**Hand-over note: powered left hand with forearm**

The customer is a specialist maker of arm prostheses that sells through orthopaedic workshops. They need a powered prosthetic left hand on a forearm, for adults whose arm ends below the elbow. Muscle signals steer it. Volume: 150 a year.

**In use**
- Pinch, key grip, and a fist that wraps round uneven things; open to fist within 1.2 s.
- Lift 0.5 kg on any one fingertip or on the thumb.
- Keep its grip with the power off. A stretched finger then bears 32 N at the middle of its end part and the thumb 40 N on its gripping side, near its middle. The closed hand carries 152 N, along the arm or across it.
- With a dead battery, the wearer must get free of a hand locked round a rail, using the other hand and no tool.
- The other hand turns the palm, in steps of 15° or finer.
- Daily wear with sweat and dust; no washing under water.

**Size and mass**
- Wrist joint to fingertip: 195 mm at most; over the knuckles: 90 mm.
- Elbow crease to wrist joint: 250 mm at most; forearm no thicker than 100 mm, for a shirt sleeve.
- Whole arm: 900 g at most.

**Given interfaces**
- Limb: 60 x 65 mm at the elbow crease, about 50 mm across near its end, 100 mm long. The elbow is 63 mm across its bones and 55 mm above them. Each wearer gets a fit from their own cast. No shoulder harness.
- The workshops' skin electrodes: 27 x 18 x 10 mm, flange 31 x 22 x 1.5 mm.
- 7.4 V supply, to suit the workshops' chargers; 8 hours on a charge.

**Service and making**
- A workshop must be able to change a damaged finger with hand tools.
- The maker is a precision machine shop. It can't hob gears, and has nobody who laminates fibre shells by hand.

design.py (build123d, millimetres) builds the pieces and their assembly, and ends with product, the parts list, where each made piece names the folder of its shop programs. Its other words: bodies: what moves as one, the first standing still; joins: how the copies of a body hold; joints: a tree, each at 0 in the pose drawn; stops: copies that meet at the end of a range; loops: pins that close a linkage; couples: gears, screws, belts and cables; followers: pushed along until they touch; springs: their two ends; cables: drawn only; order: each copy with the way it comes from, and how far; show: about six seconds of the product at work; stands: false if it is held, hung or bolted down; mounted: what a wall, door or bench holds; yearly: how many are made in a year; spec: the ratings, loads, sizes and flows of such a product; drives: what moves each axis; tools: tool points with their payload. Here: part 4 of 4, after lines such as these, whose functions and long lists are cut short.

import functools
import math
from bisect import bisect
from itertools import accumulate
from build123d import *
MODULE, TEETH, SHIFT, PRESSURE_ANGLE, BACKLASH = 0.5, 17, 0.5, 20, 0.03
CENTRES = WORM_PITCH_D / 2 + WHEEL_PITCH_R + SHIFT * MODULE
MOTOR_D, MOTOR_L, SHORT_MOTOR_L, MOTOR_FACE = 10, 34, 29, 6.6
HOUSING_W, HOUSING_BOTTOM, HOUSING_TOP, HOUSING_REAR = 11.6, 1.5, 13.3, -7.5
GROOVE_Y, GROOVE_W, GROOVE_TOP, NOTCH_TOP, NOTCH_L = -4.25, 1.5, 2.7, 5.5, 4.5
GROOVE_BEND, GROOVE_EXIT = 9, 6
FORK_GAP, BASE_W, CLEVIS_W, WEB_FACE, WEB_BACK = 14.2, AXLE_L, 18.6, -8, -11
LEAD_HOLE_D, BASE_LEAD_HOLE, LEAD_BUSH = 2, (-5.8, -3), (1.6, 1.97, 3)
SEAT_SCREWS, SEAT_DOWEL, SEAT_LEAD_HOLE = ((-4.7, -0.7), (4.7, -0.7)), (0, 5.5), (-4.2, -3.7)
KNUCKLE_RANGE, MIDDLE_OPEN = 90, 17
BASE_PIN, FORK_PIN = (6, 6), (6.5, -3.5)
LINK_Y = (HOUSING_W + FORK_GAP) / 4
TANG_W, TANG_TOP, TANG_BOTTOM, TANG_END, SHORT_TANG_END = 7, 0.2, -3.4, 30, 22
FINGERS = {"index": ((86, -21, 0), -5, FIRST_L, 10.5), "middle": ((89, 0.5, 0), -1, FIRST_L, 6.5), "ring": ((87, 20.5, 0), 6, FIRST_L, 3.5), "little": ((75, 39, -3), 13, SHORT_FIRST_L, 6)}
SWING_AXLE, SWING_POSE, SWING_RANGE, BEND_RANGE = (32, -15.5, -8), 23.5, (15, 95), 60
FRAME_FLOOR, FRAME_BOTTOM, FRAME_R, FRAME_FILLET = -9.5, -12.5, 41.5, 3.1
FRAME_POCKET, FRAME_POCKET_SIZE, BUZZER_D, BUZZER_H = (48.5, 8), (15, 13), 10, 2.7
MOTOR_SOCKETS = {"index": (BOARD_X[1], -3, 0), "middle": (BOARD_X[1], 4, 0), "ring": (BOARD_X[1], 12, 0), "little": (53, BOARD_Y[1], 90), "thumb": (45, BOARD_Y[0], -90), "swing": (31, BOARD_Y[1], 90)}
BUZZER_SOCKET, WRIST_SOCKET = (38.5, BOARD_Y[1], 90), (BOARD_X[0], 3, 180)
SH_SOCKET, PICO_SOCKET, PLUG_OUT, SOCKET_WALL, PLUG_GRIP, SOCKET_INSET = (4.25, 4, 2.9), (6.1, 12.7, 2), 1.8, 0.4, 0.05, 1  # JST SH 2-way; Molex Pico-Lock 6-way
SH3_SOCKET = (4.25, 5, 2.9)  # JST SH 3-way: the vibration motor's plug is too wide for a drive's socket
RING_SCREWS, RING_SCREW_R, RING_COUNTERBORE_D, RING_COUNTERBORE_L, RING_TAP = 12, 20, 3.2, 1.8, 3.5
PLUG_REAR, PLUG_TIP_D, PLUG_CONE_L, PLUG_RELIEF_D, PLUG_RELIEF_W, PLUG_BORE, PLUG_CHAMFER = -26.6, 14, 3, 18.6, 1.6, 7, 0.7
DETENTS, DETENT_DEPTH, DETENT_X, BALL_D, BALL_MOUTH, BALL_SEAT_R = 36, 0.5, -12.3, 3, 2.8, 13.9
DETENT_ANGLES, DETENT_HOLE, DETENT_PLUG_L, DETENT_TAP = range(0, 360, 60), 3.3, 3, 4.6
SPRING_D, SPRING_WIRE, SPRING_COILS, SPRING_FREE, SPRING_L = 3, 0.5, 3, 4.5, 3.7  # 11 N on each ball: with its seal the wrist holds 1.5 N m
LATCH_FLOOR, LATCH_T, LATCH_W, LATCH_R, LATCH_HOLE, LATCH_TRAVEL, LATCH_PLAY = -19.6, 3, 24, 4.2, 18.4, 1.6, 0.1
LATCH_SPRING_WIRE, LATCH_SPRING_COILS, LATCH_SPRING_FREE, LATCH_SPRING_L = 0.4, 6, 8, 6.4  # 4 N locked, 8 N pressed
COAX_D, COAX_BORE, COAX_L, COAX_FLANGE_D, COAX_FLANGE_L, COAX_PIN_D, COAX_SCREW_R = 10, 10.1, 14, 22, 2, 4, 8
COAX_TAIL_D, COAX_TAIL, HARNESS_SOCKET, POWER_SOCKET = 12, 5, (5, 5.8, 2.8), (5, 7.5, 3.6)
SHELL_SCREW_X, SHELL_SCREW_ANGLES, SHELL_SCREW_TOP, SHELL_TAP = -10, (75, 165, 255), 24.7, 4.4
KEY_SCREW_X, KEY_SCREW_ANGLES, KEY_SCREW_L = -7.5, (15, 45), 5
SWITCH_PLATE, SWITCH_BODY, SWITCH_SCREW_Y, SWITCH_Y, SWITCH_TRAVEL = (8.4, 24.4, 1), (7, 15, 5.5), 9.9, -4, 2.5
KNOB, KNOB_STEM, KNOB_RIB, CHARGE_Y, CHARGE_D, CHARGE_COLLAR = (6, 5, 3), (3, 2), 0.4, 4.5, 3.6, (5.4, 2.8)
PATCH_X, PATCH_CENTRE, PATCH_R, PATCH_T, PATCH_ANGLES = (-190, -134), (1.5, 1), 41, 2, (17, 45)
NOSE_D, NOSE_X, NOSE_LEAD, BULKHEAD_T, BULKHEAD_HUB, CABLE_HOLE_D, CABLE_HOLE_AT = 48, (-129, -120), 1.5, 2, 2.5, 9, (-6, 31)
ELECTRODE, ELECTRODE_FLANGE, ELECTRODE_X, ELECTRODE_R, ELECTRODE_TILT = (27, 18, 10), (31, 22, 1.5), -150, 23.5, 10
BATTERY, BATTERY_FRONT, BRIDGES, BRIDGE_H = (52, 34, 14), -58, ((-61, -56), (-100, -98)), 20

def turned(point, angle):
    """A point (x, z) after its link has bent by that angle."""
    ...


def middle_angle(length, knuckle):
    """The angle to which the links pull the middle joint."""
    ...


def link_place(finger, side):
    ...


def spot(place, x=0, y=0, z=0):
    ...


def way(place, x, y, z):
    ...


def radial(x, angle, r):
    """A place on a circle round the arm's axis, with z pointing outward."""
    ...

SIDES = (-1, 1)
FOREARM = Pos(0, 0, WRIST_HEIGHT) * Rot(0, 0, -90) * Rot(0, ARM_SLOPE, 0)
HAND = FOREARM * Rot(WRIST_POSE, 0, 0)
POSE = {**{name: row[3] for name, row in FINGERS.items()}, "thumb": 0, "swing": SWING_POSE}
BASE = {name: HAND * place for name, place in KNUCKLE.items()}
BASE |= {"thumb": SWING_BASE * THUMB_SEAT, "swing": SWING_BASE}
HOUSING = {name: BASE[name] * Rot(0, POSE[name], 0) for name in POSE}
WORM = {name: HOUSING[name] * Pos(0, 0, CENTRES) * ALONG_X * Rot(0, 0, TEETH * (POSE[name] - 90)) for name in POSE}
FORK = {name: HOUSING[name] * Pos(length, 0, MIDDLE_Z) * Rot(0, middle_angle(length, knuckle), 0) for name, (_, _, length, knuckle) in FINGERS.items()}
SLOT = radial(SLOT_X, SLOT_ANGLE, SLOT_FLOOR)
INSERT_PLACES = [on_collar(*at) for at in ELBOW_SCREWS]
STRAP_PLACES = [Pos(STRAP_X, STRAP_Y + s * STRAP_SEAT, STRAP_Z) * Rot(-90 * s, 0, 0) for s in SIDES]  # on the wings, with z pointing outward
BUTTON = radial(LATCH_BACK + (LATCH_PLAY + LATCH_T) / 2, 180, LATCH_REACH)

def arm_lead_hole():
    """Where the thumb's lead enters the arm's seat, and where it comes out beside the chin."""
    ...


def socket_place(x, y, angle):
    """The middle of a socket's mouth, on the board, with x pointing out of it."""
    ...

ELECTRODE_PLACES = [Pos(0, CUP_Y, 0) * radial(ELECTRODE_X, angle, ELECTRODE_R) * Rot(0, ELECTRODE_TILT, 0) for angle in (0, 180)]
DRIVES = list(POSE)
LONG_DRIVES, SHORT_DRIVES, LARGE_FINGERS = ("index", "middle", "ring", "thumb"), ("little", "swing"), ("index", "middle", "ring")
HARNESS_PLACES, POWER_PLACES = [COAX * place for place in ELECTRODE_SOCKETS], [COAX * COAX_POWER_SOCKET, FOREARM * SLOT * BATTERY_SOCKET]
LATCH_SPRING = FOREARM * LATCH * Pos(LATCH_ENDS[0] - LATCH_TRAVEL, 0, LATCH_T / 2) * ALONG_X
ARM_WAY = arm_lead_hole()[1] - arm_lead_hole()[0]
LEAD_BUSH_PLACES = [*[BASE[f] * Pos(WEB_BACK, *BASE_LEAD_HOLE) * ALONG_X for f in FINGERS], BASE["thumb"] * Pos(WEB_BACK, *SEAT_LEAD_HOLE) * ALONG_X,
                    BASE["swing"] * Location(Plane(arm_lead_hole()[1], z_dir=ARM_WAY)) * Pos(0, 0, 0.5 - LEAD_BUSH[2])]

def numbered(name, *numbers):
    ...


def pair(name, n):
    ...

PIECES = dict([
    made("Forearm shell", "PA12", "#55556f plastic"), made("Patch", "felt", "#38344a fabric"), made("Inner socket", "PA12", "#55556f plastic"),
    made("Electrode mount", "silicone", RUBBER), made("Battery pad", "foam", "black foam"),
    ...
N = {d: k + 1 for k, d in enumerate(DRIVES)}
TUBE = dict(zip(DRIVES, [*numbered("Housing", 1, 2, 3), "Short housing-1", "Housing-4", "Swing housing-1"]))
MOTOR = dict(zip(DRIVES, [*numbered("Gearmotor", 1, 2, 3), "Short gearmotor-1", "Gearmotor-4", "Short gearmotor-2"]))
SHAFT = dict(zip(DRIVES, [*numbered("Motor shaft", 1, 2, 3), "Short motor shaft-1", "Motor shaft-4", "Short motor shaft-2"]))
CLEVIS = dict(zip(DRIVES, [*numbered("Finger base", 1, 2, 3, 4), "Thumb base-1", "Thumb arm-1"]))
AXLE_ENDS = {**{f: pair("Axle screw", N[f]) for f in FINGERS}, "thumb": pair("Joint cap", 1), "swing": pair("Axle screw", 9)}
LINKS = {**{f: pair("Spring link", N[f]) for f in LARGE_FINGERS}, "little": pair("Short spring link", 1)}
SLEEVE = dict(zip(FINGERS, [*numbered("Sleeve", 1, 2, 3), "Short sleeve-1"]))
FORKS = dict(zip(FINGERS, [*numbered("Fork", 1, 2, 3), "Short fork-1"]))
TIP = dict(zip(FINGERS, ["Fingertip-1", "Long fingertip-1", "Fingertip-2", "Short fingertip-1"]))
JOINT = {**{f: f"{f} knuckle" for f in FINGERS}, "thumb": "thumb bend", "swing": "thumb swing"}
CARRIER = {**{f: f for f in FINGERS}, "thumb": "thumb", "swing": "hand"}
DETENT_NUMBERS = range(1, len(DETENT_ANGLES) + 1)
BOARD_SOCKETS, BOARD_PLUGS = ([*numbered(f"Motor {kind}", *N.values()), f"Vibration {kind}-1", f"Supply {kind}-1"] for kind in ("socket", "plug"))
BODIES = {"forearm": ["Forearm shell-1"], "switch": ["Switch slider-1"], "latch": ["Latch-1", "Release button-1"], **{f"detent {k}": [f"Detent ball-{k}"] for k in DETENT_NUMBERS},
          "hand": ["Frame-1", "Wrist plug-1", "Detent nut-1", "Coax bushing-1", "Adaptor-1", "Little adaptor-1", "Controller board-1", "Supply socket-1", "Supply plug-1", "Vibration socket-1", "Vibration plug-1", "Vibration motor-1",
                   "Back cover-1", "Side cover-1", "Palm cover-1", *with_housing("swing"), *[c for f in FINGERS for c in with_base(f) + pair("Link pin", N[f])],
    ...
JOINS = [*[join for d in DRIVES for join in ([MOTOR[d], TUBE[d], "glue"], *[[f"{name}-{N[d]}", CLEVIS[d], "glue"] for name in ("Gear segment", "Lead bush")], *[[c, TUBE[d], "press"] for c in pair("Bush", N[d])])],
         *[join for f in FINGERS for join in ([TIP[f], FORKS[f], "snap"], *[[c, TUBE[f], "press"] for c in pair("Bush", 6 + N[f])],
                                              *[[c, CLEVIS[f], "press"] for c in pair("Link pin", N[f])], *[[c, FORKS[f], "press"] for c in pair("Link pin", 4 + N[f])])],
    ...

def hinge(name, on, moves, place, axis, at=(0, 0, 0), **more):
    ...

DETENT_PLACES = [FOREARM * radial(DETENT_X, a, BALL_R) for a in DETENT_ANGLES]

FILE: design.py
JOINTS = [hinge("wrist turn", "forearm", "hand", FOREARM, (1, 0, 0), holds_by=["Detent ball-1", "Detent nut-1"]),
          *[{"name": f"detent {k + 1}", "type": "slide", "on": "forearm", "moves": f"detent {k + 1}", "at": spot(place), "axis": way(place, 0, 0, 1), "range": [0, DETENT_DEPTH]} for k, place in enumerate(DETENT_PLACES)],
          {"name": "wrist release", "type": "slide", "on": "forearm", "moves": "latch", "at": spot(FOREARM * BUTTON), "axis": way(FOREARM * BUTTON, 0, 0, -1), "range": [0, LATCH_TRAVEL]},
          {"name": "main switch", "type": "slide", "on": "forearm", "moves": "switch", "at": spot(FOREARM * SLOT, 0, SWITCH_Y), "axis": way(FOREARM * SLOT, 0, 1, 0), "range": [0, SWITCH_TRAVEL], "holds_by": ["Switch slider-1", "Switch unit-1"]},
          hinge("thumb swing", "hand", "thumb arm", BASE["swing"], (0, -1, 0), range=[a - SWING_POSE for a in SWING_RANGE]),
          hinge("thumb bend", "thumb arm", "thumb", BASE["thumb"], (0, 1, 0), range=[0, BEND_RANGE]),
          *[hinge(JOINT[f], "hand", f, BASE[f], (0, 1, 0), range=[-POSE[f], KNUCKLE_RANGE - POSE[f]]) for f in FINGERS],
          *[hinge(f"{f} middle joint", f, f"{f} tip", FORK[f], (0, 1, 0), range=[round(middle_angle(length, a) + s - middle_angle(length, POSE[f]), 1) for a, s in ((0, -0.1), (KNUCKLE_RANGE, 0.1))]) for f, (_, _, length, _) in FINGERS.items()],
          *[hinge(f"{f} link {k + 1}", "hand", f"{f} link {k + 1}", link_place(f, s), (0, 0, -1)) for f in FINGERS for k, s in enumerate(SIDES)],
          *[hinge(f"{d} worm", CARRIER[d], f"{d} worm", WORM[d], (0, 0, 1)) for d in DRIVES]]


def put(copies, place, direction, travel):
    return {"put": [copies] if isinstance(copies, str) else copies, "from": way(place, *direction), "travel": travel}


def from_both_sides(copies, place, travel):
    return [put(copy, place, (0, s, 0), travel) for copy, s in zip(copies, SIDES)]


def radially(name, angles):
    return [put(f"{name}-{k + 1}", FOREARM * radial(0, a, 0), (0, 0, 1), 14) for k, a in enumerate(angles)]


def into_collar(name):
    return [put(f"{name}-{k + 1}", FOREARM * place, (0, 0, 1), 14) for k, place in enumerate(INSERT_PLACES)]


def into_wings(name, first=1):
    return [put(f"{name}-{k + first}", FOREARM * place, (0, 0, 1), 14) for k, place in enumerate(STRAP_PLACES)]


def drive_steps(d):
    place, n = HOUSING[d], N[d]
    return [{"put": [TUBE[d]]}, put([MOTOR[d], SHAFT[d]], place, (1, 0, 0), 60), *[put(f"{name}-{n}", place, (-1, 0, 0), 16) for name in ("Front guide", "Worm", "Rear guide")],
            put(f"Guide screw-{n}", place, (0, 0, 1), 6), *from_both_sides(pair("Bush", n), place, 5)]


def axle_steps(n, ends, place):
    return [put(f"Axle-{n}", place, (0, 1, 0), 20), *from_both_sides(ends, place, 6)]


def base_steps(d):
    """The gear segment's shank is plugged into its base first; then the two come up under the housing, and the axle goes in."""
    n, bush = N[d], LEAD_BUSH_PLACES[N[d] - 1]
    bush_way = [way(bush, *UP) * (LEAD_BUSH[2] + 0.2), way(BASE[d], *DOWN) * 6] if d == "swing" else [way(bush, *DOWN) * 5]
    return [{"group": f"{d} base", "steps": [{"put": [CLEVIS[d]]}, {"put": [f"Lead bush-{n}"], "path": bush_way}, put(f"Gear segment-{n}", BASE[d], FORWARD, 20)]},
            put(f"@{d} base", HOUSING[d], DOWN, 20), *axle_steps(n, AXLE_ENDS[d], HOUSING[d])]


def finger_steps(f):
    place, n = HOUSING[f], N[f]
    return [*drive_steps(f), *base_steps(f), put(LINKS[f], place, (0, 0, 1), 16), *from_both_sides(pair("Link pin", n), place, 5),
            put(SLEEVE[f], place, (1, 0, 0), 50), put(f"Lid-{n}", place, (1, 0, 0), 12), *from_both_sides(pair("Bush", 6 + n), place, 5), put(FORKS[f], FORK[f], (1, 0, 0), 14),
            *axle_steps(6 + n, pair("Axle screw", 4 + n), place), *from_both_sides(pair("Link pin", 4 + n), place, 5), put(TIP[f], FORK[f], (1, 0, 0), 22)]


UP, DOWN, FORWARD, BACK, ACROSS = (0, 0, 1), (0, 0, -1), (1, 0, 0), (-1, 0, 0), (0, 1, 0)
ORDER = [
    {"put": ["Forearm shell-1"]}, put("Patch-1", FOREARM * radial(0, -sum(PATCH_ANGLES) / 2, 0), UP, 10), put("Battery-1", FOREARM, BACK, 165), put("Battery pad-1", FOREARM, BACK, 115),
    {"group": "switch", "steps": [{"put": ["Switch unit-1", "Switch slider-1"]}, put("Power plug-2", FOREARM * SLOT, DOWN, 6)]},
    put("@switch", FOREARM * SLOT, UP, 22), put(pair("Switch screw", 1), FOREARM * SLOT, UP, 15),
    # The electrodes are fitted on the bench; their cables go ahead of the socket through the bulkhead's two holes, over and under the battery, and out of the wrist's seat
    {"group": "socket", "steps": [{"put": ["Inner socket-1"]}, *into_collar("Insert"), *into_wings("Insert", 5),
                                  *[{"put": [f"{name}-{k + 1}"], "path": [way(FOREARM * place, *DOWN) * 20, way(FOREARM, *BACK) * 130]} for k, place in enumerate(ELECTRODE_PLACES) for name in ("Electrode mount", "Electrode")],
                                  put("Elbow strap-1", FOREARM, DOWN, 50), *into_wings("Strap stud")]},
    put("@socket", FOREARM, BACK, 110), *into_collar("Elbow screw"),
    {"group": "wrist", "steps": [{"put": ["Socket ring-1"]}, *[put(c, FOREARM, FORWARD, 20) for c in ("Rear bush-1", "Wrist seal-1", "Front bush-1", "Front ring-1", numbered("Ring screw", *range(1, RING_SCREWS + 1)))],
                                 *[step for name in ("Detent ball", "Detent spring", "Detent screw") for step in radially(name, DETENT_ANGLES)],
                                 *[put(c, FOREARM, BACK, 16) for c in ("Latch-1", "Latch spring-1", "Latch cover-1", pair("Latch screw", 1), "Coax plug-1", pair("Coax screw", 1), "Power plug-1", pair("Harness plug", 1))]]},
    put("@wrist", FOREARM, FORWARD, 50), *radially("Shell screw", SHELL_SCREW_ANGLES), *radially("Key screw", KEY_SCREW_ANGLES), put("Release button-1", FOREARM * BUTTON, UP, 12),
    *[{"group": f, "steps": finger_steps(f)} for f in FINGERS],
    {"group": "thumb", "steps": [*drive_steps("thumb"), put("Thumb core-1", HOUSING["thumb"], FORWARD, 12), put("Core pin-1", HOUSING["thumb"], (0, 1, 0), 14)]},
    {"group": "thumb unit", "steps": [*drive_steps("swing"), *base_steps("swing"),
                                      *[put(c, BASE["thumb"], FORWARD, 25) for c in ("Seat dowel-1", "Arm cover-1", "Thumb base-1", "Lead bush-5", pair("Thumb screw", 1), "Gear segment-5")],
                                      put("@thumb", BASE["thumb"], UP, 20), *axle_steps(5, AXLE_ENDS["thumb"], BASE["thumb"]), put("Thumb cover-1", HOUSING["thumb"], FORWARD, 60)]},
    {"group": "plug", "steps": [{"put": ["Wrist plug-1"]}, put("Detent nut-1", HAND, BACK, 20), put("Coax bushing-1", HAND, BACK, 16)]},
    {"group": "hand", "steps": [{"put": ["Frame-1"]}, put(["Adaptor-1", "Little adaptor-1", "Vibration motor-1"], HAND, UP, 10),
                                *[step for f in reversed(FINGERS) for step in (put(f"@{f}", HAND, UP, 40), *[put(pair(name, N[f]), HAND, UP, 14) for name in ("Spacer", "Finger screw")])],
                                put("@thumb unit", HAND, UP, 70), put(numbered("Swing screw", 1, 2, 3), HAND, DOWN, 12), put("@plug", HAND, BACK, 16), put(numbered("Frame screw", 1, 2, 3, 4), HAND, DOWN, 14),
                                put(numbered("Standoff", 1, 2, 3), HAND, UP, 25),
                                {"group": "board", "steps": [{"put": ["Controller board-1"]}, put(BOARD_SOCKETS, HAND, UP, 6)]},
                                put("@board", HAND, UP, 25), put(numbered("Board screw", 1, 2, 3), HAND, UP, 8),
                                *[{"put": [copy], "path": [way(socket_place(*at), *FORWARD) * 5.5, way(HAND, *UP) * 15]} for copy, at in zip(BOARD_PLUGS, [*MOTOR_SOCKETS.values(), BUZZER_SOCKET, WRIST_SOCKET])],
                                put("Side cover-1", HAND, UP, 40), put("Back cover-1", HAND, UP, 40), put("Palm cover-1", HAND, DOWN, 60), put(numbered("Cover screw", 1, 2, 3, 4, 5), HAND, DOWN, 26)]},
    {**put("@hand", FOREARM, FORWARD, 35), "aside": {c: way(FOREARM * BUTTON, *DOWN) * LATCH_TRAVEL for c in BODIES["latch"]}},
]

LEAD_D, WIRE_SIZE, POWER_WIRE, ELECTRODE_CABLE_D, WRAP_R = 0.55, 1, 1.4, 1.5, 5.3  # AWG 30, AWG 24, AWG 20 and three cores
LOOP_FRONT, LOOP_TOP, LOOP_BACK, THUMB_LOOP_BACK, LOOP_R = 2, 7, -6.5, -5.5, 3  # the service loop in a knuckle, from its axle


def at(body, place, point, direction):
    return [body, spot(place, *point), way(place, *direction)]


def wrapped(body, place, angle, y, sense=1):
    """A point of a lead's loop round a joint, that far below straight ahead."""
    (x, z), (dx, dz) = turned((WRAP_R, 0), angle), turned((0, -sense), angle)
    return at(body, place, (x, y, z), (dx, 0, dz))


def into_plug(socket, size=SH_SOCKET, y=0):
    return at("hand", socket_place(*socket), (PLUG_OUT, y, size[2] / 2), BACK)


def digit_lead(d, body, hole):
    """From the motor's terminals, bedded in silicone in the groove; then in a service loop between the cheeks, high over the bush and away from the gripping side; then through the base.
    The loop holds 4 mm more than a full bend draws from it, and the lead is potted in the base's bush, so that no pull reaches its plug."""
    place, rear, y, z = HOUSING[d], MOTOR_FACE + (SHORT_MOTOR_L if d in SHORT_DRIVES else MOTOR_L), GROOVE_Y, (HOUSING_BOTTOM + GROOVE_TOP) / 2
    back = THUMB_LOOP_BACK if d == "thumb" else LOOP_BACK
    return [at(d, place, (rear, y + LEAD_D / 2, 6.4), FORWARD), at(d, place, (rear + 2.2, y, 4.25), DOWN), at(d, place, (rear, y, z), BACK), at(d, place, (GROOVE_BEND + 1, y, z), BACK),
            at(d, place, ((GROOVE_BEND + GROOVE_EXIT) / 2, (y - LINK_Y) / 2, z), (GROOVE_EXIT - GROOVE_BEND, -LINK_Y - y, 0)), at(d, place, (GROOVE_EXIT - 1.5, -LINK_Y, z + 0.2), (-1, 0, 0.3)),
            at(body, BASE[d], (LOOP_FRONT, -LINK_Y, LOOP_TOP - LOOP_R), (-0.6, 0, 1)), at(body, BASE[d], (back + LOOP_R, -LINK_Y, LOOP_TOP), BACK), at(body, BASE[d], (back, -LINK_Y, LOOP_TOP - LOOP_R), DOWN),
            at(body, BASE[d], (back + 0.6, -LINK_Y, hole[1] + 1.8), DOWN), at(body, BASE[d], (WEB_FACE, *hole), BACK), at(body, BASE[d], (WEB_BACK, *hole), BACK)]


def into_forearm_plug(place, size):
    return at("forearm", place, (PLUG_OUT, 0, size[2] / 2), BACK)


def in_palm(*points):
    return [at("hand", HAND, *point) for point in points]


def in_forearm(*points):
    return [at("forearm", FOREARM, *point) for point in points]


def cable(d, colour, through):
    return {"d": d, "finish": f"{colour} plastic", "through": through}


def twin(side, through, d=LEAD_D, colours=("red", "black")):
    """Leads that lie side by side."""
    leads = {colour: [] for colour in colours}
    for body, point, direction in through:
        side = (side - direction * side.dot(direction)).normalized()
        for k, lead in enumerate(leads.values()):
            lead.append([body, point + side * ((k - (len(colours) - 1) / 2) * d), direction])
    return [cable(d, colour, lead) for colour, lead in leads.items()]


PALM_WAYS = {"index": [((67, -19, 4), (-0.2, 1, 0.6)), ((65, -7, 8), (-0.3, 1, 0.2))], "middle": [((68, -3.5, 3), (-1, 0.6, 0.9))], "ring": [((68.5, 13.5, 3), (-1, -0.1, 1.2))], "little": [((57, 29.5, 1.5), (-0.5, 0, 1))]}
SUPPLY_WIRES = [(colour, 1.5 * k - 3.75, (-1) ** k / 2) for k, colour in enumerate(("red", "red", "black", "black", "yellow", "white"))]  # place at the plug, and height in the wrist
SERVICE_LOOP = [((sum(NOSE_X) / 2, *CABLE_HOLE_AT), (1, -0.5, -0.1)), ((-105, -13, 25), (1, -0.3, -0.3)), ((-72, -18, 19), FORWARD), ((-65, -9, 21), ACROSS), ((-74, -1, 24), BACK), ((-100, 4, 26), BACK), ((-107, 12, 23), ACROSS), ((-98, 19, 19), FORWARD), ((-60, 5, 15), (1, -0.4, -0.3)), ((-46, 0, 4.5), (1, 0, -0.5))]
CABLES = [
    *[lead for f in FINGERS for lead in twin(way(HOUSING[f], *ACROSS), [*digit_lead(f, "hand", BASE_LEAD_HOLE), *in_palm(*PALM_WAYS[f]), into_plug(MOTOR_SOCKETS[f])])],
    *twin(way(HOUSING["thumb"], *ACROSS),
          [*digit_lead("thumb", "thumb arm", SEAT_LEAD_HOLE), *[at("thumb arm", BASE["swing"], arm_lead_hole()[0] + ARM_WAY * k, ARM_WAY) for k in (0.3, 1)],
           wrapped("thumb arm", BASE["swing"], 105, GROOVE_Y, -1), wrapped("hand", HOUSING["swing"], 26, GROOVE_Y, -1),
           *in_palm(((38.5, -6.5, -8), (0.7, 0.5, 0.1)), ((43.5, -5.5, -3), (0.3, -0.3, 1)), ((45, -14, 2.5), (0, -1, 0)), ((45, -17.3, 5.7), UP)), into_plug(MOTOR_SOCKETS["thumb"])]),
    *twin(way(HAND, *FORWARD), [at("hand", HOUSING["swing"], (MOTOR_FACE + SHORT_MOTOR_L, 1, CENTRES + 2), FORWARD), *in_palm(((31, 27.3, 5.4), UP)), into_plug(MOTOR_SOCKETS["swing"])]),
    *twin(way(HAND, *FORWARD), [*in_palm(((FRAME_POCKET[0] - 3, FRAME_POCKET[1] + 3, FRAME_FLOOR + BUZZER_H), UP), ((40.5, 20, 0.5), (-0.3, 1, 0.1)), ((BUZZER_SOCKET[0], 27.8, 5.2), UP)), into_plug(BUZZER_SOCKET, SH3_SOCKET)]),
    *[cable(WIRE_SIZE, colour, [*in_palm(((PLUG_REAR + COAX_L, y * 0.55, z), FORWARD), ((8, y * 0.55, z), FORWARD), ((13.5, y * 0.9 + 1.5, 4.2), (0.3, 0.3, 1))), into_plug(WRIST_SOCKET, PICO_SOCKET, -y)]) for colour, y, z in SUPPLY_WIRES],
    # The forearm's leads have service loops, so that the switch and the wrist are plugged outside the shell: 30 mm to spare for the one, over 60 mm for the other
    *twin(way(FOREARM, *ACROSS), [*in_forearm(((BATTERY_FRONT, -7, -3.5), FORWARD), ((-51, -10, -3.5), (1, -0.8, -0.1)), ((-42, -16, -4), (1, -0.4, 0)), ((-36, -17, 3), UP), ((-41, -11, 10), (-0.6, 1, 0.3)), ((-38, -2.5, 12), (1, 0.6, 0))),
                                  at("forearm", POWER_PLACES[1], (PLUG_OUT + 4.2, 0, -2.8), (0, 0, 1)), into_forearm_plug(POWER_PLACES[1], POWER_SOCKET)], POWER_WIRE, ("red", "white", "black")),
    *twin(way(FOREARM, *ACROSS), [at("forearm", FOREARM * SLOT, (0, CHARGE_Y, -SWITCH_BODY[2]), DOWN), at("forearm", FOREARM * SLOT, (-4.5, CHARGE_Y, -SWITCH_BODY[2] - 4.5), BACK),
                                  *in_forearm(((-44, 20, 8), (-0.3, 0.6, -1)), ((-46, 20, -12), (0, -0.6, -1)), ((-46, 0, -23), (0, -1, 0)), ((-49, -21, -13), (-0.2, -0.3, 1)), ((-52.5, -13, 2), (0, 1, 0.2)), ((-46, 0, 0), FORWARD)),
                                  into_forearm_plug(POWER_PLACES[0], POWER_SOCKET)], POWER_WIRE),
    *[cable(ELECTRODE_CABLE_D, "grey", [at("forearm", FOREARM * place, (ELECTRODE[0] / 2, 0, ELECTRODE[2] - 2), FORWARD),
                                        *in_forearm(*[((x, y, s * z), (dx, dy, s * dz)) for (x, y, z), (dx, dy, dz) in SERVICE_LOOP]), into_forearm_plug(socket, HARNESS_SOCKET)]) for place, socket, s in zip(ELECTRODE_PLACES, HARNESS_PLACES, (1, -1))],
]


PINCH_SWING, PINCH, FIST, KEY_GRIP = 45, (45, 38), (60, 75, 78, 78), (25, 55)


def grip(thumb_swing, thumb_bend, *knuckles):
    return {"thumb swing": thumb_swing, "thumb bend": thumb_bend, **dict(zip(map(JOINT.get, FINGERS), knuckles))}


product = {
    "name": "Powered prosthetic hand with forearm",
    "yearly": 150,
    "pieces": PIECES,
    "bodies": BODIES,
    "joins": JOINS,
    "joints": JOINTS,
    "loops": [{"between": [f"{f} link {k + 1}", f"{f} tip"], "at": spot(FORK[f], FORK_PIN[0], s * LINK_Y, FORK_PIN[1]), "axis": way(FORK[f], 0, 1, 0)} for f in FINGERS for k, s in enumerate(SIDES)],
    "couples": [{"follows": f"{d} worm", "drive": JOINT[d], "ratio": TEETH, "between": [f"Worm-{N[d]}", f"Gear segment-{N[d]}"]} for d in DRIVES],
    "stops": [*[{"joint": "thumb swing", "at": a - SWING_POSE, "between": ["Thumb arm-1", "Swing housing-1"]} for a in SWING_RANGE], {"joint": "thumb bend", "at": BEND_RANGE, "between": [TUBE["thumb"], "Thumb base-1"]},
              *[{"joint": "wrist release", "at": v, "between": ["Latch-1", "Socket ring-1"]} for v in (0, LATCH_TRAVEL)]],
    "followers": [{"joint": f"detent {k}", "between": [f"Detent ball-{k}", "Detent nut-1"], "toward": -1} for k in DETENT_NUMBERS],
    "springs": [*[{"copy": f"Detent spring-{k + 1}", "from": [f"detent {k + 1}", spot(place, 0, 0, BALL_D / 2 - 0.3)], "to": ["forearm", spot(place, 0, 0, BALL_D / 2 - 0.3 + SPRING_L)]} for k, place in enumerate(DETENT_PLACES)],
                {"copy": "Latch spring-1", "from": ["forearm", spot(LATCH_SPRING)], "to": ["latch", spot(LATCH_SPRING, 0, 0, LATCH_SPRING_L)]}],
    # Within the current limit of 1 A, each motor gives 0.85 N m through its three-stage gearhead and the worm: 7 N at the open fingertip.
    # Running free on 6.7 V the motors turn the joints at just over 103 and 88 degrees a second. At rest the worms hold, without current.
    "drives": [{"joint": JOINT[d], "by": [MOTOR[d], SHAFT[d]], "rated": 0.5, "peak": 0.85, "speed": 88 if d in SHORT_DRIVES else 103} for d in DRIVES],
    # Lifting 0.5 kg on one outstretched fingertip asks 0.56 N m for the second that the stroke lasts: over the rated torque, and two thirds of the peak
    "tools": [{"on": TIP["middle"], "at": spot(FORK["middle"], 34, 0, -8), "payload_kg": 0.5}, {"on": "Thumb cover-1", "at": spot(HOUSING["thumb"], 55, 0, -4), "payload_kg": 0.5}],
    # Battery rail: 2S pack with its protection and fuse, 7.4 V, 8 A -> red and black AWG 20 and the white thermistor lead -> switch unit -> main switch -> red and black AWG 20
    #   -> coaxial wrist connector, 8 A -> two red and two black wires -> two 3 A contacts a pole of J8 -> fuse F1, 7 A. All six drives at their limit take 6 A in pulses, 3.6 A in the mean.
    # Charging: the socket takes both poles and the thermistor; a plug in it opens both poles to the hand and the electrodes.
    # Logic rail: 3.3 V, 0.1 A, from regulator U5, for the controller U4 and the vibration motor.
    # Motors: U4 measures the battery through a divider and sets the duty for 6.7 V at most (91% at 7.4 V; 60% at the limit), so their speed does not follow the charge.
    #   Each is limited to 1 A by its driver's sense resistor, which also tells the controller the grip force; a red and a black lead each:
    #   U1 -> J1 index, J2 middle; U2 -> J3 ring, J4 little; U3 -> J5 thumb bend, J6 thumb swing; Q1 -> J7 vibration motor.
    #   J1 to J6 are 2-way, with one pin-out. J7 is 3-way, with 3.3 V and the switched return on its outer pins, so that a drive's plug closes no circuit in it.
    # Electrodes: a three-core cable each to the wrist plug's fused sockets (battery rail, return, signal), then the yellow and white wire -> J8 -> analogue inputs of U4.
    # Stop: the main switch cuts all drives, and the worms hold the grip; the button under the wrist frees the wearer from the hand. Under 6.8 V the vibration motor warns, and under 6.5 V the hand only opens.
    #   There are no brakes or encoders: each drive homes slowly on its metal open stop, times its travel from there, and is switched off after 0.2 s at the current limit.
    "cables": CABLES,
    "order": ORDER,
    "show": [{"move": {"wrist turn": -150}, "seconds": 1.2}, {"move": grip(PINCH_SWING, 0, 0, 0, 0, 0), "seconds": 0.7}, {"move": grip(PINCH_SWING, *PINCH, 0, 0, 0), "seconds": 0.6}, {"move": grip(0, 0, 0, 0, 0, 0), "seconds": 0.8},
             {"move": grip(0, 0, *FIST), "seconds": 0.9}, {"move": grip(*KEY_GRIP, *FIST), "seconds": 0.6}, {"move": grip(0, 0, 0, 0, 0, 0), "seconds": 0.9}, {"move": {"wrist turn": 0}, "seconds": 1}],
    "stands": False,
    "mounted": ["Inner socket-1"],
    "spec": {"grams": 820, "volts": 7.4, "run_hours": 8,
             "loads": [{"on": TIP["index"], "newtons": 32, "way": way(FORK["index"], *UP), "at": spot(FORK["index"], 20, 0, TANG_BOTTOM)},
                       {"on": "Thumb cover-1", "newtons": 40, "way": way(HOUSING["thumb"], *UP), "at": spot(HOUSING["thumb"], 40, 0, HOUSING_BOTTOM)},
                       *[{"on": "Frame-1", "newtons": 152, "way": way(HAND, *direction), "at": spot(HAND, 70, 0, FRAME_FLOOR)} for direction in (FORWARD, UP)]],
             "work": [{"drive": JOINT["index"], "by": "motor", "out": "index middle joint", "travel": 110, "newtons": 200, "rated": 850}]},
}
